Hi, a few school workshops and maker clubs have asked us for a basic mechanical arm, 3D printed, to stand on a desk and show how a jointed arm moves. Pupils set it by hand, so no motors or power, and it has to stay where they leave it. It ends in an open tray for a flat parts tin, about 125 × 60 mm and 60 g full. The tray should keep its angle within about 5 degrees while the arm swings, or the tin slides off. They also want to tilt the tray by hand and have it stay.

With the tin in the middle of the tray, it should stand by itself with the tray's middle at least 180 mm out from the shoulder pivot and 210 mm above the desk, and from there back until the tray is over the stand. The shoulder should swing at least 170 degrees, from level in front to folded back. The feet have to fit in 200 mm across by 140 mm deep, because the desks are shared. Keep it under 350 g so a class set can be carried in one box. Pupils are rough: with one hand on the base they'll push a joint with 30 N. It lives indoors at room temperature.

We'd make about 5 a year, and I'd like material and bought parts under €30 each. The clubs have plain printers and hand tools, so they should be able to replace a broken piece themselves. On our side there's a small mill and lathe, resin and filament printers, a laser cutter and sheet bending, plus the usual outside suppliers for moulding, casting, springs and hardware.

## Design

**What the tin and the pupils ask for**

Three cases size the arm. The first is tipping, with 60 g out in front of a stand that weighs very little. The second is holding still, which takes most torque when the lower link is level. The third is a 30 N push at a joint with the base held, which sets the strength. With no power there is no motor, sensor or cable, so the joints themselves must hold.

**One link or two**

A single link from a 66 mm high shoulder needs about 231 mm to reach 180 mm out and 210 mm up. Folded back, it carries the tray 231 mm behind the stand. I use two links instead, 166.5 mm and 117 mm, and the upper one always points forward at 16° above level. With the lower link at 58°, the tray's middle is 166.5 cos 58° + 117 cos 16° + 9 = 210 mm out and about 240 mm up. Folded back, the tray comes down on the pedestal.

Each link swings in its own plane, 0.5 mm from the next, so they fold past each other. The lower link runs behind the pedestal, the upper link in front of the lower one, and the tray in front of both.

**Keeping the tray's angle**

A parallel bar is the simplest way to hold the upper link's angle. Over a 170° swing, though, it comes within 5° of its dead centres, where a 21.4 mm crank leaves a lever of only 21.4 × sin 5° = 1.9 mm. A toothed belt has no dead centre, but it must be tight on both sides, which means a tensioner or an exact length.

A 1:1 chain can hang slack on one side. One 14-tooth sprocket is fixed to the base and the other to the upper link. The upper link's weight always pulls the same way, so the upper run stays taut and sets the angle. A steel 3/8 inch chain of 49 links is 0.47 m long and, at about 0.4 kg/m, weighs close to 190 g. That takes the arm past 350 g. I print the chain at the same 9.525 mm pitch, and a club can print another.

The slack also lets a hand lift the upper link, which falls back when released. Of the 49 links, 14 lie round the sprockets. With a 165 mm lower link the rest would leave 35 × 9.525 − 2 × 165 = 3.4 mm of slack. With 0.8 mm more from the play in the two pivots, and 0.4 mm from the rollers' play between the teeth of the two sprockets, that is 12° at the sprocket's 21.4 mm radius. The lower link is therefore 166.5 mm long, which leaves 0.4 + 0.8 + 0.4 = 1.6 mm, or just over 4°.

**Holding still by friction**

At the shoulder, the upper link, tray and tin weigh about 150 g and act at the elbow: 0.15 × 9.81 × 0.1665 = 0.25 N m. The lower link and chain add about 0.05, so the need is 0.3 N m. A balance spring would suit only one load, since the tin alone changes the torque by 0.1 N m, and friction would still be needed.

A screw that clamps plastic directly loses its grip as the plastic creeps. I put a wave spring behind the link and a rubber washer in front of it. The spring gives 24 N/mm × 3 mm = 72 N. With friction of 0.6 on rubber and 0.1 on acetal at a mean radius of 10.75 mm, the joint holds 72 × 0.01075 × 0.7 = 0.54 N m. Wear of 0.1 mm costs only 2.4 N.

The wrist uses the same stack with an 8 N/mm spring: 24 N and 0.18 N m. Even 60 g on the tray's far edge asks only 0.05 N m, and the tray's own weight under 0.02.

The elbow must run free, or friction would stop the upper run from pulling taut. It turns between two acetal washers with 0.2 mm of end play.

**Posts, flats and screws**

Every pivot is a 17.6 mm printed post in an 18 mm printed bore, with no bought bearing. The post ends in two flats, 12 mm across. An M3 screw in a brass insert clamps a sprocket or cap on the tip. Post, screw and sprocket never turn against each other, so moving the arm cannot undo the screw. The wrist's cap and screw lie 0.3 mm below the upper link's back, so that they pass the lower link.

**Feet against tipping**

A plate over the whole footprint would use about three times the material of four feet with the same outer edges. The feet are 19 mm wide and 10 mm high, at 26° and 57° each side of the reach. They cover 174 × 139 mm and reach 111 mm ahead of the shoulder.

At 210 mm out the tin hangs 99 mm past that edge. A 267 g arm must then keep its own centre of gravity 60 × 99 / 267 = 22 mm behind the edge. I estimate about 50 mm. Front feet 20 mm shorter would ask 27 mm, against about 30, which is too thin for pupils. The margin is also why the links are hollow from the back, with a 1.7 mm face, 1.8 mm walls and crossed 1.4 mm webs against twisting.

With the lower link at 45° the tin hangs 128 mm past the edge, and the feet bear (40 × 147 + 260 × 20) / 128 = 87 g, where the shorter ones would bear 40 g at 147 mm. At 30° it is (14 × 173 + 260 × 20) / 155 = 49 g, against 14 g.

**Making five a year**

At this volume no mould pays. The structural pieces, sprockets, cap and chain are filament-printed PLA, which is cheap, stiff and sound at room temperature.

- The links and drum lie face down, with pockets and bores upright.
- The foot fan and tray lie flat, so the layers run along feet and bars.
- The pedestal stands upright, and its shaft hole is a blunt teardrop, which leaves only a 5 mm flat to bridge.
- The shoulder shaft stands on its head, which keeps the journal round.
- The chain is printed as one closed loop lying flat, so its plates are pulled along the layers; the rollers' necks are still sheared between them.
- The washers are laser cut from rubber and acetal sheet.

Wave springs, inserts, M3 × 8 screws and plain washers are bought.

**Assembly and service**

The pedestal is glued on the foot fan's spigot, and the shaft into the pedestal from the front. Rubber washer, lower link, thrust washer and spring follow from behind. The upper link's post goes through the lower link from the front. The chain is worked free, laid round both sprockets, and the three go on together, timed so the upper link rises 16°. The tray is glued to the drum, whose post passes through the upper link and takes washer, spring and cap. Three screws release every moving piece; only the base and the tray are glued.

**Check against the brief**

The model below has neither the desk clamp, the thicker chain nor the longer shoulder bearing that I ask for here; all three must be in it before release.

- Reach and height: met, 210 mm and about 240 mm in one pose, where 180 and 210 mm are asked.
- 60 g standing alone: to be tested. I expect it to hold with the lower link from 45° to 135°.
- Swing: met, about 187° from level to the tray on the pedestal, against 170°.
- Tray angle within 5°: to be tested; it depends on the printed pitch. A hand that raises the arm by its upper link should tilt the tray just over 4°. The lower link's exact length is to be settled with a printed chain, which must still go on and keep this lift under 5°.
- Stays where it is left: missed near both ends of the swing, where the arm tips unless its base is held. Elsewhere shoulder and tray are to be tested, on the assumed friction.
- Tin: met, the opening is 142 × 69 mm for a tin of 125 × 60 mm.
- Feet: met, 174 × 139 mm within 200 × 140 mm.
- Mass: estimated at 267 g, to be weighed.
- 30 N push: missed by the chain, whose margin is too thin for pupils; the rest is to be tested. At worst, 30 N at the wrist pulls the chain with 30 × 117 / 21.4 = 164 N, plus 7 N of weight. I put its limit near 200 N. Sideways, with both links in line at 16°, the same push bends the shoulder shaft with 30 × 0.284 = 8.5 N m, about 16 MPa across its layers. With the lower link upright, it bends the foot fan's spigot with 30 × 0.255 = 7.7 N m, at most about 13 MPa.
- Repair by the clubs: partly met. They can print every PLA piece, but a glued one is replaced with its mates, and washers, springs and inserts must come as spares.
- Cost: not costed. Printed bores, a printed chain and no tooling serve it. The two wave springs differ and need a price at five of each a year, and material and bought parts must then be added up against the €30.

These weak spots are open, and each needs a change:

- The feet bear the tin with the lower link at 45°, but only about 49 g at 30°. Lower than 45°, or folded back past 135°, a hand must hold the base. The foot fan needs a clamp to the desk's edge, to be worked out within the 350 g.
- About 35 N at the wrist, with base and lower link held fast, can break the chain: (200 − 7) × 21.4 / 117. That is little more than the 30 N push. A break drops the tin, so the chain must be thickened, at some weight, until a test piece holds twice the 171 N.
- The shoulder's bearing is 9.8 mm long with 0.4 mm of play. A sideways push that beats the spring moves the elbow about 0.4 / 9.8 × 166.5 = 7 mm. A 30 N push does beat it, so the spring's seat must move back to make room for a longer bearing.

design.py (build123d, millimetres) builds the pieces and their assembly, and ends with product, the parts list, where each made piece names the folder of its shop programs. Its other words: bodies: what moves as one, the first standing still; joins: how the copies of a body hold; joints: a tree, each at 0 in the pose drawn; stops: copies that meet at the end of a range; couples: gears, screws, belts and cables; order: each copy with the way it comes from, and how far; show: about six seconds of the product at work; in_place: wound, tied or threaded where it sits; carries: the load of its use; yearly: how many are made in a year; spec: the ratings, loads, sizes and flows of such a product; tools: tool points with their payload.

FILE: design.py
"""Printed desk arm: three parallel pivots, set by hand. A 1:1 chain keeps the tray's angle while the lower link swings."""
from math import asin, atan2, cos, degrees, dist, pi, radians, sin

from build123d import *


# Axes. X is the reach, Y runs along the pivots toward the back; angles rise from level.
SHOULDER_Z = 66
LOWER_LENGTH, LOWER_ANGLE = 166.5, 58  # the length sets the chain's slack
UPPER_LENGTH, UPPER_ANGLE = 117, 16
TRAY_ANGLE = 5.5

# Feet
FOOT_WIDTH, FOOT_HEIGHT = 19, 10
FOOT_CORNER, FOOT_EDGE = 7.5, 1
FEET = [(28, 84.5, 57, 93), (110, 61.7, 26, 115)]  # tip x, tip y, angle and length of each mirrored pair
PAD_LENGTH, PAD_WIDTH, PAD_X = 32, 30, -4  # ties the feet together under the plinth
SPIGOT_X, SPIGOT_Y, SPIGOT_HEIGHT, SPIGOT_KEY = 14, 20, 14, 4  # one corner is cut, so it fits one way

# Pedestal
PLINTH_X, PLINTH_Y, PLINTH_HEIGHT, PLINTH_CORNER, PLINTH_ROUND = 48, 47, 8, 2.5, 6
PLINTH_ANGLES = (0, 15, 30, 45, 60, 75)  # sections along its rounded edge
POST_X, POST_Y, POST_EDGE = 28, 39, 2
RIB_LENGTH, RIB_HEIGHT, RIB_PROUD, RIB_EDGE = 29, 4.6, 2.6, 1.8
RIB_LEVELS = (12.5, 42.5)  # the middles of low bead and upper rib; heights on the pedestal count from the plinth's underside
BAND_LEVEL, BAND_HEIGHT, BAND_PROUD, BAND_EDGE = 10.5, 3, 0.8, 1.2
STUB_D, STUB_LENGTH = 22, 6.6

# Links
LINK_THICK, LINK_EDGE, LINK_GAP = 14, 0.4, 0.5
LOWER_WIDTH, UPPER_WIDTH = 65, 48
LIP_D, LIP_SET_BACK, LIP_PROUD = 72, 1, 2  # a thin lip wraps the lower link's foot
LIP_TIP = 13  # it runs out into both edges of the link, this far past the axis
FACE, WALL, WEB = 1.7, 1.8, 1.4  # links and drum are pocketed from the back, between crossed webs
LOWER_CROSSES, UPPER_CROSSES = 4, 3
SHOULDER_BOSS = 48  # the lower link stays full round the shoulder, where it is bent most

# Tray
TRAY_LENGTH, TRAY_WIDTH, TRAY_HEIGHT = 150, 77, 10
RIM, RIM_EDGE, TRAY_CORNER = 4, 1.4, 3
BAR_WIDTH, BAR_HEIGHT, BAR_EDGE = 4.5, 5, 1
RAIL_PROUD = 2  # the back rail carries the tray and stands proud toward the drum, with a notch at each end
TRAY_AHEAD, TRAY_BELOW = 9, 3.8  # its middle ahead of the wrist axis, its underside below it
TENON_WIDTH, TENON_HEIGHT, TENON_LENGTH, TENON_PITCH = 8, 7, 9, 28

# Pivots: a link turns on a post, and a sprocket or cap is screwed tight on the post's keyed tip. None has a stop.
# At shoulder and wrist a wave spring presses the link against a rubber washer, and follows up wear and creep.
# The elbow runs free between two acetal washers, so that the upper link's weight keeps the chain's upper run taut.
RUN_PLAY, KEY_PLAY, END_PLAY, LEAD_IN, GLUE_ROOM = 0.4, 0.2, 0.2, 0.5, 1
BORE, SHOULDER_BEARING, WRIST_BEARING, ROOT_FILLET = 18, 9.8, 5.9, 0.6  # the bearings end on whole layers
KEY_FLATS, KEY_LENGTH, WRIST_KEY_LENGTH = 12, 5, 2  # two flats; an even number of teeth lies alike both ways round
KEY_ANGLE = 20  # of the shoulder's flats
DROP_HEIGHT = 10.2  # the shoulder shaft lies in a blunt teardrop, which fits one way and prints without support
CAP_D, CAP_FLOOR, SEAT_D = 24, 2, 25
CAP_SUNK = 0.3  # the wrist's cap and screw lie inside the upper link, which so folds past the lower one
SPRING_BORE, SPRING_FREE, SPRING_FITTED = 20, 6.5, 3.5
SHOULDER_RATE, WRIST_RATE = 24, 8
WASHER_BORE, WASHER_THICK, WASHER_FITTED = 19, 3, 2.9  # rubber, as the spring squeezes it
THRUST_THICK = 1  # acetal
SCREW_D, SCREW_LENGTH, SCREW_HOLE, SCREW_HEAD_D, SCREW_HEAD_HEIGHT, SCREW_KEY = 3, 8, 3.4, 5.5, 3, 2.5  # ISO 4762 M3
INSERT_D, INSERT_LENGTH, INSERT_DEPTH = 4, 6, 12  # heat-set brass insert M3
PLAIN_D, PLAIN_BORE, PLAIN_THICK = 7, 3.2, 0.5  # ISO 7089 M3

# Chain drive, all printed: cranked links with straight, flush side plates
PITCH, LINKS, CHAIN_HEIGHT, PLATE = 9.525, 49, 7.8, 1.2  # 3/8 inch pitch
PLATE_CORNER = 1.5  # on the loop's outside the plates butt end to end; inside they are rounded, to bend round a sprocket
HORN = 3.4  # there each plate begins this far from the pin before it
ROLLER_D, INNER_WIDTH, EYE_D = 5, 3, 3.8
CHEEK, CHEEK_HEIGHT, CHEEK_LENGTH = 1.2, 6.4, 6.4
LINK_PLAY, SIDE_PLAY = 0.6, 0.3  # the links are printed in place, each roller's two necks in the next link's eyes
NECK_EDGE, TACK = 0.8, 0.05  # a neck pulls by a blunt edge, so the pitch stays true; the print tacks this to the eye, and it breaks free at the first bend
TEETH, TOOTH_THICK, TOOTH_RISE, TOOTH_CHAMFER = 14, 2.4, 2.2, 0.6
BASE_WRAP, ELBOW_WRAP = 8, 8  # rollers that lie on each sprocket

PITCH_RADIUS = PITCH / 2 / sin(pi / TEETH)
JOURNAL, BOSS_D = BORE - RUN_PLAY, SEAT_D + 2 * WALL
LOWER_Y = POST_Y / 2 + WASHER_FITTED  # front faces
UPPER_Y = LOWER_Y - LINK_GAP - LINK_THICK
DRUM_Y = UPPER_Y - LINK_GAP - LINK_THICK
SPROCKET_FACE = SHOULDER_BEARING + THRUST_THICK + SPRING_FITTED  # from here on, depths count from the front face of the link that turns
SPROCKET_HEIGHT = KEY_LENGTH + CAP_FLOOR
ELBOW_BEARING = SPROCKET_FACE - END_PLAY - THRUST_THICK
POST_TIP = SPROCKET_FACE + KEY_LENGTH
WRIST_TIP = LINK_THICK - CAP_SUNK - SCREW_HEAD_HEIGHT - PLAIN_THICK - CAP_FLOOR
CHAIN_Y = LOWER_Y + POST_TIP + CAP_FLOOR - TOOTH_THICK / 2
TRAY_OUT = TRAY_WIDTH / 2 + RAIL_PROUD  # from the drum's face to the tray's middle
PLUMB = 90  # straight down, in a piece that lies level on a pivot
BASE = (Align.CENTER, Align.CENTER, Align.MIN)
TOP = (Align.CENTER, Align.CENTER, Align.MAX)


def polar(radius, angle, about=(0, 0)):
    return about[0] + radius * cos(radians(angle)), about[1] + radius * sin(radians(angle))


def heading(start, end):
    return degrees(atan2(end[1] - start[1], end[0] - start[0]))


def at(axis, y, angle=0):
    """A place on a pivot: the piece's z points to the back, its x rises by the angle."""
    return Location(Plane((axis[0], y, axis[1]), (cos(radians(angle)), 0, sin(radians(angle))), (0, 1, 0)))


def solve(error, low, high):
    """Where a rising function passes zero."""
    for _ in range(50):
        middle = (low + high) / 2
        low, high = (middle, high) if error(middle) < 0 else (low, middle)
    return low


def chain_layout():
    """Pin centres along the lower link (x) and below it (y), and the elbow sprocket's timing."""
    step = 360 / TEETH
    phase = LOWER_ANGLE - KEY_ANGLE
    top = PLUMB + 180
    last = phase + step * round((top - phase) / step)
    base = [polar(PITCH_RADIUS, last - step * (BASE_WRAP - 1 - k)) for k in range(BASE_WRAP)]
    # The upper run is taut and straight
    straight = round(LOWER_LENGTH / PITCH)
    timing = solve(lambda angle: dist(base[-1], polar(PITCH_RADIUS, angle, (LOWER_LENGTH, 0))) - straight * PITCH, top - step, top + step)
    elbow = [polar(PITCH_RADIUS, timing + step * k, (LOWER_LENGTH, 0)) for k in range(ELBOW_WRAP)]
    upper = [polar(PITCH * k, heading(base[-1], elbow[0]), base[-1]) for k in range(1, straight)]
    # The lower run hangs slack, in a bow with the same kink at each pin
    slack, chord = LINKS - (BASE_WRAP - 1) - (ELBOW_WRAP - 1) - straight, heading(elbow[-1], base[0])
    kinks = [k - (slack - 1) / 2 for k in range(slack)]
    kink = solve(lambda angle: dist(elbow[-1], base[0]) - sum(PITCH * cos(radians(angle * k)) for k in kinks), 0, 10)
    lower = [elbow[-1]]
    for k in kinks[:-1]:
        lower.append(polar(PITCH, chord + kink * k, lower[-1]))
    return base + upper + elbow + lower[1:], timing


CHAIN_PINS, ELBOW_TIMING = chain_layout()
SHOULDER = (0, SHOULDER_Z)
ELBOW = polar(LOWER_LENGTH, LOWER_ANGLE, SHOULDER)
WRIST = polar(UPPER_LENGTH, UPPER_ANGLE, ELBOW)
ELBOW_KEY_ANGLE = (LOWER_ANGLE - ELBOW_TIMING) % (360 / TEETH)
PIVOTS = [at(SHOULDER, LOWER_Y, KEY_ANGLE), at(ELBOW, LOWER_Y, ELBOW_KEY_ANGLE), at(WRIST, UPPER_Y, TRAY_ANGLE)]
SEATS = [place * Pos(0, 0, bearing) for place, bearing in zip(PIVOTS, (SHOULDER_BEARING, ELBOW_BEARING + END_PLAY, WRIST_BEARING))]  # of the thrust washers
TIPS = [place * Pos(0, 0, tip) for place, tip in zip(PIVOTS, (POST_TIP, POST_TIP, WRIST_TIP))]
LOWER = at(SHOULDER, LOWER_Y, LOWER_ANGLE)
UPPER = at(ELBOW, UPPER_Y, UPPER_ANGLE)
DRUM = at(WRIST, DRUM_Y, TRAY_ANGLE)


def round_edges(part, diameter):
    return part.edges().filter_by(GeomType.CIRCLE).filter_by(lambda edge: abs(2 * edge.radius - diameter) < 0.01)


def post(washer, tip, key_length):
    """Journal and flats along z, with an insert's hole in the tip. The front face of the link that turns on it lies at z = 0, a washer above its root."""
    with BuildPart(mode=Mode.PRIVATE) as pin:
        with Locations((0, 0, tip)):
            Cylinder(JOURNAL / 2, tip + washer, align=TOP)
            with GridLocations(KEY_FLATS + BORE, 0, 2, 1):
                Box(BORE, BORE, key_length + END_PLAY, align=TOP, mode=Mode.SUBTRACT)
        chamfer(pin.edges().group_by(Axis.Z)[-1], LEAD_IN)
        with Locations((0, 0, tip)):
            Hole(INSERT_D / 2, INSERT_DEPTH)
    return pin.part


def post_boss(washer, tip, key_length, angle):
    """A post on the back of a piece; its boss carries the washer."""
    link_face = LINK_THICK + LINK_GAP
    with BuildPart(mode=Mode.PRIVATE) as boss:
        Cylinder(SEAT_D / 2, link_face - washer, align=BASE)
        with Locations(Location((0, 0, link_face), (0, 0, angle))):
            add(post(washer, tip, key_length))
        fillet(round_edges(boss, JOURNAL).group_by(Axis.Z)[0], ROOT_FILLET)
    return boss.part


def teardrop(play):
    """The shoulder shaft's section in the pedestal, with its point toward -y."""
    with BuildSketch(mode=Mode.PRIVATE) as section:
        radius = (BORE - play) / 2
        Circle(radius)
        Rectangle(radius, radius, rotation=-135, align=(Align.MIN, Align.MIN))
        with Locations((0, play / 2 - DROP_HEIGHT)):
            Rectangle(BORE, BORE, align=(Align.CENTER, Align.MAX), mode=Mode.SUBTRACT)
    return section.sketch


def link_pockets(length, width, crosses, bosses):
    """The pockets in a link's back: inside its wall, round its two bosses, and between diagonal webs that keep it from twisting."""
    pitch, inside = length / (crosses - 1), width - 2 * WALL
    with BuildSketch(mode=Mode.PRIVATE) as pockets:
        with Locations((length / 2, 0)):
            SlotCenterToCenter(length, inside)
            with GridLocations(pitch, 0, crosses, 1):
                for side in (1, -1):
                    Rectangle(dist((0, 0), (pitch, width)), WEB, rotation=side * heading((0, 0), (pitch, width)), mode=Mode.SUBTRACT)
        for x, diameter in zip((0, length), bosses):
            with Locations((x, 0)):
                Circle(diameter / 2, mode=Mode.SUBTRACT)
    return pockets.sketch


def spigot_outline(play):
    with BuildSketch(mode=Mode.PRIVATE) as outline:
        Rectangle(SPIGOT_X - play, SPIGOT_Y - play)
        chamfer(outline.vertices().group_by(Axis.X)[0].sort_by(Axis.Y)[0], SPIGOT_KEY)
    return outline.sketch


def make_foot_fan():
    feet = []
    for x, y, angle, length in FEET:
        with BuildPart() as foot:
            with BuildSketch():
                RectangleRounded(length, FOOT_WIDTH, FOOT_CORNER, align=(Align.MAX, Align.CENTER))
            extrude(amount=FOOT_HEIGHT)
            fillet(foot.edges().group_by(Axis.Z)[-1], FOOT_EDGE)
            chamfer(foot.edges().group_by(Axis.Z)[0], LINK_EDGE)
        feet += [Location((x, side * y, 0), (0, 0, side * angle)) * foot.part for side in (1, -1)]
    with BuildPart() as fan:
        add(feet)
        with BuildSketch():
            with Locations((PAD_X, 0)):
                RectangleRounded(PAD_LENGTH, PAD_WIDTH, FOOT_CORNER)
        extrude(amount=FOOT_HEIGHT)
        with BuildSketch(Plane.XY.offset(FOOT_HEIGHT)):
            add(spigot_outline(KEY_PLAY))
        extrude(amount=SPIGOT_HEIGHT)
        chamfer(fan.edges().group_by(Axis.Z)[-1], 2 * LEAD_IN)
    return fan.part


def make_pedestal():
    axis_z, front, side = SHOULDER_Z - FOOT_HEIGHT, -POST_Y / 2, POST_X / 2
    with BuildPart() as column:
        with BuildSketch(Plane.XZ):
            Rectangle(POST_X, axis_z, align=(Align.CENTER, Align.MIN))
            with Locations((0, axis_z)):
                Circle(side)
        extrude(amount=POST_Y / 2, both=True)
        fillet(column.faces().filter_by(Axis.Y).edges().filter_by(lambda edge: edge.center().Z > 0), POST_EDGE)
    # A rounded rib and a low bead like it on each flank, and a thin band across the front
    with BuildPart() as ribs:
        with Locations([(0, front + RIB_LENGTH / 2, level) for level in RIB_LEVELS]):
            with GridLocations(POST_X, 0, 2, 1):
                Box(2 * RIB_PROUD, RIB_LENGTH, RIB_HEIGHT)
        fillet(ribs.edges(), RIB_EDGE)
    with BuildPart() as band:
        with Locations((0, front + POST_EDGE, BAND_LEVEL)):
            Box(POST_X + 2 * BAND_PROUD, 2 * (POST_EDGE + BAND_PROUD), BAND_HEIGHT)
        fillet(band.edges(), BAND_EDGE)
    with BuildPart() as pedestal:
        # Plinth, rounded in toward the top
        for angle in PLINTH_ANGLES:
            out, up = polar(PLINTH_ROUND, angle)
            with BuildSketch(Plane.XY.offset(up * PLINTH_HEIGHT / polar(PLINTH_ROUND, PLINTH_ANGLES[-1])[1])):
                RectangleRounded(PLINTH_X - 2 * (PLINTH_ROUND - out), PLINTH_Y - 2 * (PLINTH_ROUND - out), PLINTH_CORNER)
        loft()
        add([column.part, ribs.part, band.part])
        # Socket for the spigot
        with BuildSketch():
            add(spigot_outline(0))
        extrude(amount=SPIGOT_HEIGHT + GLUE_ROOM, mode=Mode.SUBTRACT)
        # Hole for the shoulder shaft
        with BuildSketch(Plane(at((0, axis_z), front))):
            add(teardrop(0))
        extrude(amount=POST_Y, mode=Mode.SUBTRACT)
        chamfer(pedestal.edges(Select.LAST).filter_by_position(Axis.Y, front - LEAD_IN, front + LEAD_IN).sort_by(Axis.X), LINK_EDGE)
    return pedestal.part


def make_shoulder_shaft():
    start = -WASHER_FITTED - POST_Y
    with BuildPart() as shaft:
        with BuildSketch(Plane.XY.offset(start)):
            add(teardrop(KEY_PLAY), rotation=KEY_ANGLE)
        extrude(amount=POST_Y)
        chamfer(shaft.edges().group_by(Axis.Z)[-1], LEAD_IN)
        with Locations((0, 0, -WASHER_FITTED)):
            Cylinder(JOURNAL / 2, LEAD_IN, align=TOP)
        add(post(WASHER_FITTED, POST_TIP, KEY_LENGTH))
        with Locations((0, 0, start)):
            Cylinder(STUB_D / 2, STUB_LENGTH, align=TOP)
        chamfer(shaft.edges().group_by(Axis.Z)[0], LINK_EDGE)
    return shaft.part


def link_blank(length, width):
    with BuildPart(mode=Mode.PRIVATE) as blank:
        with BuildSketch():
            with Locations((length / 2, 0)):
                SlotCenterToCenter(length, width)
        extrude(amount=LINK_THICK)
        chamfer(blank.faces().filter_by(Axis.Z).edges(), LINK_EDGE)
    return blank.part


def make_lower_link():
    # The lip lies a little behind the link's face and stands proud of its back; it thins to a tip on each edge
    with BuildPart() as lip:
        with BuildSketch(Plane.XY.offset(LIP_SET_BACK)):
            Circle(LIP_D / 2)
            with Locations((LIP_TIP, 0)):
                Rectangle(LIP_D, LIP_D, align=(Align.MAX, Align.CENTER), mode=Mode.INTERSECT)
            with Locations((LOWER_LENGTH / 2, 0)):
                SlotCenterToCenter(LOWER_LENGTH, LOWER_WIDTH - 2 * LINK_EDGE, mode=Mode.SUBTRACT)
        extrude(amount=LINK_THICK + LIP_PROUD - LIP_SET_BACK)
    with BuildPart() as link:
        add([link_blank(LOWER_LENGTH, LOWER_WIDTH), lip.part])
        with BuildSketch(Plane.XY.offset(FACE)):
            add(link_pockets(LOWER_LENGTH, LOWER_WIDTH, LOWER_CROSSES, (SHOULDER_BOSS, BOSS_D)))
        extrude(amount=LINK_THICK, mode=Mode.SUBTRACT)
        # Bores, with seats for the shoulder's spring and the elbow's washer
        for x, bearing in ((0, SHOULDER_BEARING), (LOWER_LENGTH, ELBOW_BEARING)):
            with Locations((x, 0, LINK_THICK)):
                CounterBoreHole(BORE / 2, SEAT_D / 2, LINK_THICK - bearing)
        chamfer(round_edges(link, BORE), LEAD_IN)
    return link.part


def make_upper_link():
    with BuildPart() as link:
        add(link_blank(UPPER_LENGTH, UPPER_WIDTH))
        with BuildSketch(Plane.XY.offset(FACE)):
            add(link_pockets(UPPER_LENGTH, UPPER_WIDTH, UPPER_CROSSES, (SEAT_D, BOSS_D)))
            Circle(SEAT_D / 2)
        extrude(amount=LINK_THICK, mode=Mode.SUBTRACT)
        # Wrist: bore, and seat for spring and cap
        with Locations((UPPER_LENGTH, 0, LINK_THICK)):
            CounterBoreHole(BORE / 2, SEAT_D / 2, LINK_THICK - WRIST_BEARING)
        chamfer(round_edges(link, BORE), LEAD_IN)
        # Elbow: the post's flats are timed to the chain
        add(post_boss(THRUST_THICK, POST_TIP, KEY_LENGTH, UPPER_ANGLE - ELBOW_KEY_ANGLE))
    return link.part


def make_wrist_drum():
    mortise_y, boss_top = TRAY_BELOW - (TENON_HEIGHT - KEY_PLAY) / 2, LINK_THICK + LINK_GAP - WASHER_FITTED
    with BuildPart() as drum:
        Cylinder(UPPER_WIDTH / 2, LINK_THICK, align=BASE)
        chamfer(drum.edges().filter_by(GeomType.CIRCLE), LINK_EDGE)
        with Locations((0, 0, FACE)):
            Cylinder(UPPER_WIDTH / 2 - WALL, LINK_THICK, align=BASE, mode=Mode.SUBTRACT)
        # A beam across the pocket takes the tray's tenons
        with BuildSketch():
            with Locations((0, mortise_y)):
                Rectangle(UPPER_WIDTH, TENON_HEIGHT + 2 * WEB)
            Circle(UPPER_WIDTH / 2 - WALL / 2, mode=Mode.INTERSECT)
        extrude(amount=boss_top)
        add(post_boss(WASHER_FITTED, WRIST_TIP, WRIST_KEY_LENGTH, 0))
        # Mortises, hidden behind the tray's back rail
        with Locations((0, mortise_y, 0)):
            with GridLocations(TENON_PITCH, 0, 2, 1):
                Box(TENON_WIDTH, TENON_HEIGHT, TENON_LENGTH + GLUE_ROOM, align=BASE, mode=Mode.SUBTRACT)
    return drum.part


def make_tray():
    inner = (TRAY_LENGTH - 2 * RIM, TRAY_WIDTH - 2 * RIM)
    with BuildPart() as bars:
        with BuildSketch():
            for side in (1, -1):
                Rectangle(dist((0, 0), inner) + RIM / 2, BAR_WIDTH, rotation=side * heading((0, 0), inner))
        extrude(amount=BAR_HEIGHT)
        fillet(bars.edges().group_by(Axis.Z)[-1], BAR_EDGE)
    with BuildPart() as rail:
        with Locations((0, TRAY_OUT, 0)):
            Box(inner[0] + RIM_EDGE, RIM + RAIL_PROUD, TRAY_HEIGHT, align=(Align.CENTER, Align.MAX, Align.MIN))
        fillet(rail.edges().group_by(Axis.Z)[-1].sort_by(Axis.Y)[:-1], RIM_EDGE)  # its edge toward the drum stays square
    with BuildPart() as tray:
        # Front and side rails
        with BuildSketch():
            RectangleRounded(TRAY_LENGTH, TRAY_WIDTH, TRAY_CORNER)
            with Locations((0, RIM)):
                Rectangle(inner[0], TRAY_WIDTH, mode=Mode.SUBTRACT)
        extrude(amount=TRAY_HEIGHT)
        fillet(tray.edges().group_by(Axis.Z)[-1], RIM_EDGE)
        add([rail.part, bars.part])
        with Locations((-TRAY_AHEAD, TRAY_OUT, 0)):
            with GridLocations(TENON_PITCH, 0, 2, 1):
                Box(TENON_WIDTH - KEY_PLAY, TENON_LENGTH, TENON_HEIGHT - KEY_PLAY, align=(Align.CENTER, Align.MIN, Align.MIN))
        chamfer(tray.faces().group_by(Axis.Y)[-1].edges(), LEAD_IN)
    return tray.part


def make_wrist_cap():
    """Its flange bears on the spring, its two jaws take the post's flats, and the screw's head lies sunk in it. The post's tip lies at z = 0."""
    back, flange = LINK_THICK - CAP_SUNK - WRIST_TIP, WRIST_BEARING + THRUST_THICK + SPRING_FITTED - WRIST_TIP
    with BuildPart() as cap:
        with Locations((0, 0, back)):
            Cylinder(CAP_D / 2, back - flange, align=TOP)
            Cylinder(JOURNAL / 2, back + WRIST_KEY_LENGTH, align=TOP)
        chamfer(cap.edges().group_by(Axis.Z)[-1], LEAD_IN)
        Box(KEY_FLATS + KEY_PLAY, CAP_D, WRIST_KEY_LENGTH, align=TOP, mode=Mode.SUBTRACT)
        with Locations((0, 0, back)):
            CounterBoreHole(SCREW_HOLE / 2, PLAIN_D / 2 + LEAD_IN, back - CAP_FLOOR)
    return cap.part


def make_sprocket():
    """Each tooth lies between two arcs about the neighbouring rollers. The floor of the hub's keyed pocket seats on the post's tip."""
    step, seat = 360 / TEETH, (ROLLER_D + KEY_PLAY) / 2
    # The tips are chamfered, to find their way between the chain's cheeks
    with BuildPart() as blank:
        with Locations((0, 0, SPROCKET_HEIGHT)):
            Cylinder(PITCH_RADIUS + TOOTH_RISE, TOOTH_THICK, align=TOP)
        chamfer(blank.edges().filter_by(GeomType.CIRCLE), TOOTH_CHAMFER)
    with BuildSketch() as tooth:
        Circle(PITCH_RADIUS + 2 * TOOTH_RISE)
        for side in (1, -1):
            with Locations(polar(PITCH_RADIUS, side * step / 2)):
                Circle(PITCH - seat, mode=Mode.INTERSECT)
    with BuildPart() as sprocket:
        with BuildSketch(Plane.XY.offset(SPROCKET_HEIGHT)):
            RegularPolygon(PITCH_RADIUS, TEETH)
            with PolarLocations(PITCH_RADIUS, TEETH):
                Circle(seat, mode=Mode.SUBTRACT)
            with PolarLocations(0, TEETH, start_angle=step / 2):
                add(tooth.sketch)
        extrude(amount=-TOOTH_THICK)
        add(blank.part, mode=Mode.INTERSECT)
        Cylinder(CAP_D / 2, SPROCKET_HEIGHT, align=BASE)
        Hole(SCREW_HOLE / 2)
        with BuildSketch():
            Circle((JOURNAL + KEY_PLAY) / 2)
            Rectangle(KEY_FLATS + KEY_PLAY, BORE, mode=Mode.INTERSECT)
        extrude(amount=KEY_LENGTH, mode=Mode.SUBTRACT)
        chamfer(sprocket.faces().sort_by(Axis.Z)[0].inner_wires()[0].edges(), LINK_EDGE)
    return sprocket.part


def chain_link():
    """Cranked link: two cheeks with eyes at x = 0, and two straight plates that carry a roller one pitch on. The loop's inside lies toward +y."""
    inside, half, neck, edge = INNER_WIDTH / 2, CHAIN_HEIGHT / 2, EYE_D / 2 - LINK_PLAY, -EYE_D / 2 - TACK
    outside = inside + CHEEK + SIDE_PLAY
    with BuildSketch(mode=Mode.PRIVATE) as plate:
        with Locations((half + LINK_PLAY, 0)):
            Rectangle(PITCH - LINK_PLAY, half, align=(Align.MIN, Align.MAX))
        fillet(plate.vertices().group_by(Axis.X)[-1].sort_by(Axis.Y)[0], PLATE_CORNER)
        with Locations((HORN, 0)):
            Rectangle(PITCH - HORN, half, align=(Align.MIN, Align.MIN))
        with Locations((PITCH, 0)):
            Circle(half)
        Circle(half + LINK_PLAY, mode=Mode.SUBTRACT)
    with BuildSketch(mode=Mode.PRIVATE) as cheek:
        Rectangle(CHEEK_LENGTH, CHEEK_HEIGHT, align=(Align.MIN, Align.CENTER))
        Circle(CHEEK_HEIGHT / 2)
        Circle(EYE_D / 2, mode=Mode.SUBTRACT)
        with Locations((PITCH, 0)):
            Circle(CHEEK_HEIGHT / 2 + LINK_PLAY, mode=Mode.SUBTRACT)
    with BuildPart(mode=Mode.PRIVATE) as link:
        for outline, z, thick in ((cheek.sketch, inside, CHEEK), (cheek.sketch & plate.sketch, inside, outside - inside), (plate.sketch, outside, PLATE)):
            with BuildSketch(Plane.XY.offset(z)):
                add(outline)
            extrude(amount=thick)
        with Locations((PITCH, 0, 0)):
            Cylinder(ROLLER_D / 2, inside - SIDE_PLAY, align=BASE)
        with BuildSketch(Plane.XY.shift_origin((PITCH, 0, 0))):
            Polygon((edge, -NECK_EDGE / 2), *[polar(neck, angle) for angle in range(-90, 91, 60)], (edge, NECK_EDGE / 2), align=None)
        extrude(amount=outside)
        mirror(about=Plane.XY)
    return link.part


def make_chain():
    pins, link = CHAIN_PINS, chain_link()
    with BuildPart() as chain:
        with Locations([Location(pin, heading(pin, following)) for pin, following in zip(pins, pins[1:] + pins[:1])]):
            add(link)
    return chain.part


def ring(outside, bore, thick):
    with BuildPart() as washer:
        with BuildSketch():
            Circle(outside / 2)
            Circle(bore / 2, mode=Mode.SUBTRACT)
        extrude(amount=thick)
    return washer.part


def make_friction_washer():
    return ring(CAP_D, WASHER_BORE, WASHER_THICK)


def make_thrust_washer():
    return ring(CAP_D, WASHER_BORE, THRUST_THICK)


def make_shoulder_spring():
    return ring(CAP_D, SPRING_BORE, SPRING_FITTED)


def make_wrist_spring():
    return ring(CAP_D, SPRING_BORE, SPRING_FITTED)


def make_pivot_screw():
    with BuildPart() as screw:
        Cylinder(SCREW_HEAD_D / 2, SCREW_HEAD_HEIGHT, align=BASE)
        Cylinder(SCREW_D / 2, SCREW_LENGTH, align=TOP)
        with BuildSketch(Plane.XY.offset(SCREW_HEAD_HEIGHT)):
            RegularPolygon(SCREW_KEY / 2, 6, major_radius=False)
        extrude(amount=-SCREW_HEAD_HEIGHT / 2, mode=Mode.SUBTRACT)
    return screw.part


def make_insert():
    with BuildPart() as insert:
        Cylinder(INSERT_D / 2, INSERT_LENGTH, align=TOP)
        Hole(SCREW_D / 2)
    return insert.part


def make_plain_washer():
    return ring(PLAIN_D, PLAIN_BORE, PLAIN_THICK)


if __name__ == "__main__":
    sprocket, friction_washer, thrust_washer = make_sprocket(), make_friction_washer(), make_thrust_washer()
    pivot_screw, insert, plain_washer = make_pivot_screw(), make_insert(), make_plain_washer()
    assembly = Compound(children=[
        Location() * make_foot_fan(),  # Foot fan-1
        Pos(0, 0, FOOT_HEIGHT) * make_pedestal(),  # Pedestal-1
        PIVOTS[0] * make_shoulder_shaft(),  # Shoulder shaft-1
        LOWER * make_lower_link(),  # Lower link-1
        UPPER * make_upper_link(),  # Upper link-1
        DRUM * make_wrist_drum(),  # Wrist drum-1
        DRUM * Location((TRAY_AHEAD, TRAY_BELOW, -TRAY_OUT), (90, 0, 0)) * make_tray(),  # Tray-1
        *[place * Pos(0, 0, SPROCKET_FACE) * sprocket for place in PIVOTS[:2]],  # Sprocket
        TIPS[2] * make_wrist_cap(),  # Wrist cap-1
        at(SHOULDER, CHAIN_Y, LOWER_ANGLE) * make_chain(),  # Chain-1
        *[place * Pos(0, 0, -WASHER_FITTED) * friction_washer for place in PIVOTS[::2]],  # Friction washer
        *[place * thrust_washer for place in [*SEATS, PIVOTS[1] * Pos(0, 0, -THRUST_THICK)]],  # Thrust washer
        SEATS[0] * Pos(0, 0, THRUST_THICK) * make_shoulder_spring(),  # Shoulder wave spring-1
        SEATS[2] * Pos(0, 0, THRUST_THICK) * make_wrist_spring(),  # Wrist wave spring-1
        *[place * insert for place in TIPS],  # Insert
        *[place * Pos(0, 0, CAP_FLOOR) * plain_washer for place in TIPS],  # Plain washer
        *[place * Pos(0, 0, CAP_FLOOR + PLAIN_THICK) * pivot_screw for place in TIPS],  # Pivot screw
    ])

WHITE, IVORY = "#f4f2ea plastic", "#f0ebdb plastic"
BACK, FRONT = [0, 1, 0], [0, -1, 0]
# The lower link swings forward until its end lies on the desk, and back until the tray lies on the pedestal.
SHOULDER_LOW = -degrees(asin((SHOULDER_Z - LOWER_WIDTH / 2) / LOWER_LENGTH))
SHOULDER_HIGH = 180 + TRAY_ANGLE + degrees(asin((UPPER_LENGTH * sin(radians(UPPER_ANGLE - TRAY_ANGLE)) - TRAY_BELOW - POST_X / 2) / LOWER_LENGTH))
DOWN, UP = round(SHOULDER_LOW - LOWER_ANGLE, 1), round(SHOULDER_HIGH - LOWER_ANGLE, 1)
TRAY_MIDDLE = list((DRUM * Pos(TRAY_AHEAD, TRAY_BELOW - BAR_HEIGHT, -TRAY_OUT)).position)
# The feet set the payload. It holds with the lower link from 45 to 135 degrees; at 30 degrees they bear 49 g.
# Lower or further back than that, a hand holds the base. Weight and payload ask at most 0.3 N m of the shoulder, and 7 N of the chain.
PAYLOAD_KG = 0.06
HAND_FORCE = 30  # newtons, with the other hand on the base


def printed(folder, finish):
    return {"folder": folder, "material": "PLA", "finish": finish}


def wave_spring(rate):
    return {"bought": f"crest-to-crest wave spring {CAP_D} x {SPRING_BORE}, free length {SPRING_FREE}, fitted {SPRING_FITTED}, {rate} N/mm",
            "material": "stainless spring steel 301", "finish": "stainless steel", "grams": 1}


def hinge(name, on, moves, place, **more):
    return {"name": name, "type": "hinge", "on": on, "moves": moves, "at": list(place.position), "axis": FRONT, **more}


def pivot_set(n):
    return [f"{piece}-{n}" for piece in ("Thrust washer", "Insert", "Plain washer", "Pivot screw")]


def screw_up(*copies):
    return [{"put": [copy], "from": BACK, "travel": 30} for copy in copies]


# The arm is moved by hand: it has no motor, supply, board, sensor or cable.
product = {
    "name": "3D printed basic mechanical arm",
    "yearly": 5,
    "pieces": {
        "Foot fan": printed("foot_fan", WHITE),
        "Pedestal": printed("pedestal", WHITE),
        "Shoulder shaft": printed("shoulder_shaft", WHITE),
        "Lower link": printed("lower_link", IVORY),
        "Upper link": printed("upper_link", IVORY),
        "Wrist drum": printed("wrist_drum", IVORY),
        "Tray": printed("tray", WHITE),
        "Sprocket": printed("sprocket", IVORY),
        "Wrist cap": printed("wrist_cap", IVORY),
        "Chain": printed("chain", IVORY),
        "Friction washer": {"folder": "friction_washer", "material": "rubber EPDM", "finish": WHITE},
        "Thrust washer": {"folder": "thrust_washer", "material": "acetal (POM)", "finish": WHITE},
        "Shoulder wave spring": wave_spring(SHOULDER_RATE),
        "Wrist wave spring": wave_spring(WRIST_RATE),
        "Insert": {"bought": f"INSERT M{SCREW_D}x{INSERT_LENGTH}"},
        "Plain washer": {"bought": f"ISO7089 M{SCREW_D}"},
        "Pivot screw": {"bought": f"ISO4762 M{SCREW_D}x{SCREW_LENGTH}"},
    },
    "bodies": {
        "base": ["Foot fan-1", "Pedestal-1", "Shoulder shaft-1", "Sprocket-1", "Friction washer-1", "Shoulder wave spring-1", *pivot_set(1)],
        "lower link": ["Lower link-1", "Chain-1"],  # the chain runs round its sprockets, but rides with this link
        "upper link": ["Upper link-1", "Sprocket-2", "Thrust washer-4", *pivot_set(2)],
        "tray": ["Wrist drum-1", "Tray-1", "Wrist cap-1", "Friction washer-2", "Wrist wave spring-1", *pivot_set(3)],
    },
    "joins": [
        ["Pedestal-1", "Foot fan-1", "glue"],
        ["Shoulder shaft-1", "Pedestal-1", "glue"],
        ["Tray-1", "Wrist drum-1", "glue"],
        *[[f"Insert-{n}", host, "press"]  # pressed in hot
          for n, host in enumerate(("Shoulder shaft-1", "Upper link-1", "Wrist drum-1"), 1)],
    ],
    # The shoulder's friction holds the arm and the chain holds the elbow; the wrist turns right round.
    "joints": [
        hinge("shoulder", "base", "lower link", PIVOTS[0], range=[DOWN, UP], holds_by=["Friction washer-1", "Lower link-1"]),
        hinge("elbow", "lower link", "upper link", PIVOTS[1], range=[-UP, -DOWN]),
        hinge("wrist", "upper link", "tray", PIVOTS[2], holds_by=["Friction washer-2", "Upper link-1"]),
    ],
    "stops": [{"joint": "shoulder", "at": UP, "between": ["Tray-1", "Pedestal-1"]}],
    # The first sprocket stands still, so the elbow turns back by as much as the lower link swings.
    "couples": [{"follows": "elbow", "drive": "shoulder", "ratio": -1, "between": ["Sprocket-2", "Sprocket-1"], "belt": "Chain-1"}],
    "order": [
        {"put": ["Foot fan-1"]},
        {"put": ["Pedestal-1"], "from": [0, 0, 1], "travel": 20},
        {"group": "shoulder shaft", "steps": [{"put": ["Shoulder shaft-1"]}, *screw_up("Insert-1")]},
        {"put": ["@shoulder shaft"], "from": FRONT, "travel": 70},
        *screw_up("Friction washer-1", "Lower link-1", "Thrust washer-1", "Shoulder wave spring-1"),
        {"group": "upper link", "steps": [{"put": ["Upper link-1"]}, *screw_up("Insert-2", "Thrust washer-4")]},
        {"put": ["@upper link"], "from": FRONT, "travel": 30},
        *screw_up("Thrust washer-2"),
        # The chain is worked free and laid round both sprockets, timed so that the upper link rises as drawn; the three go on together.
        {"group": "chain drive", "steps": [{"put": ["Sprocket-1", "Sprocket-2"]}, {"put": ["Chain-1"], "in_place": "wound"}]},
        *screw_up("@chain drive", "Plain washer-1", "Pivot screw-1", "Plain washer-2", "Pivot screw-2"),
        {"group": "tray", "steps": [
            {"put": ["Wrist drum-1"]},
            *screw_up("Insert-3", "Friction washer-2"),
            {"put": ["Tray-1"], "from": FRONT, "travel": 15}]},
        {"put": ["@tray"], "from": FRONT, "travel": 30},
        *screw_up("Thrust washer-3", "Wrist wave spring-1", "Wrist cap-1", "Plain washer-3", "Pivot screw-3"),
    ],
    "tools": [{"on": "Tray-1", "at": TRAY_MIDDLE, "payload_kg": PAYLOAD_KG}],
    "carries": [{"on": ["Tray-1"], "newtons": round(PAYLOAD_KG * 9.81, 1)}],
    "show": [
        {"move": {"shoulder": -32, "wrist": -TRAY_ANGLE}, "seconds": 1},
        {"move": {"shoulder": 70}, "seconds": 2},
        {"move": {"wrist": 60}, "seconds": 0.8},
        {"move": {"shoulder": 0, "wrist": -60}, "seconds": 1.6},
        {"move": {"wrist": 0}, "seconds": 0.8},
    ],
    "spec": {
        "grams": 267,
        "loads": [{"joint": joint, "newtons": HAND_FORCE} for joint in ("shoulder", "elbow", "wrist")],
    },
}
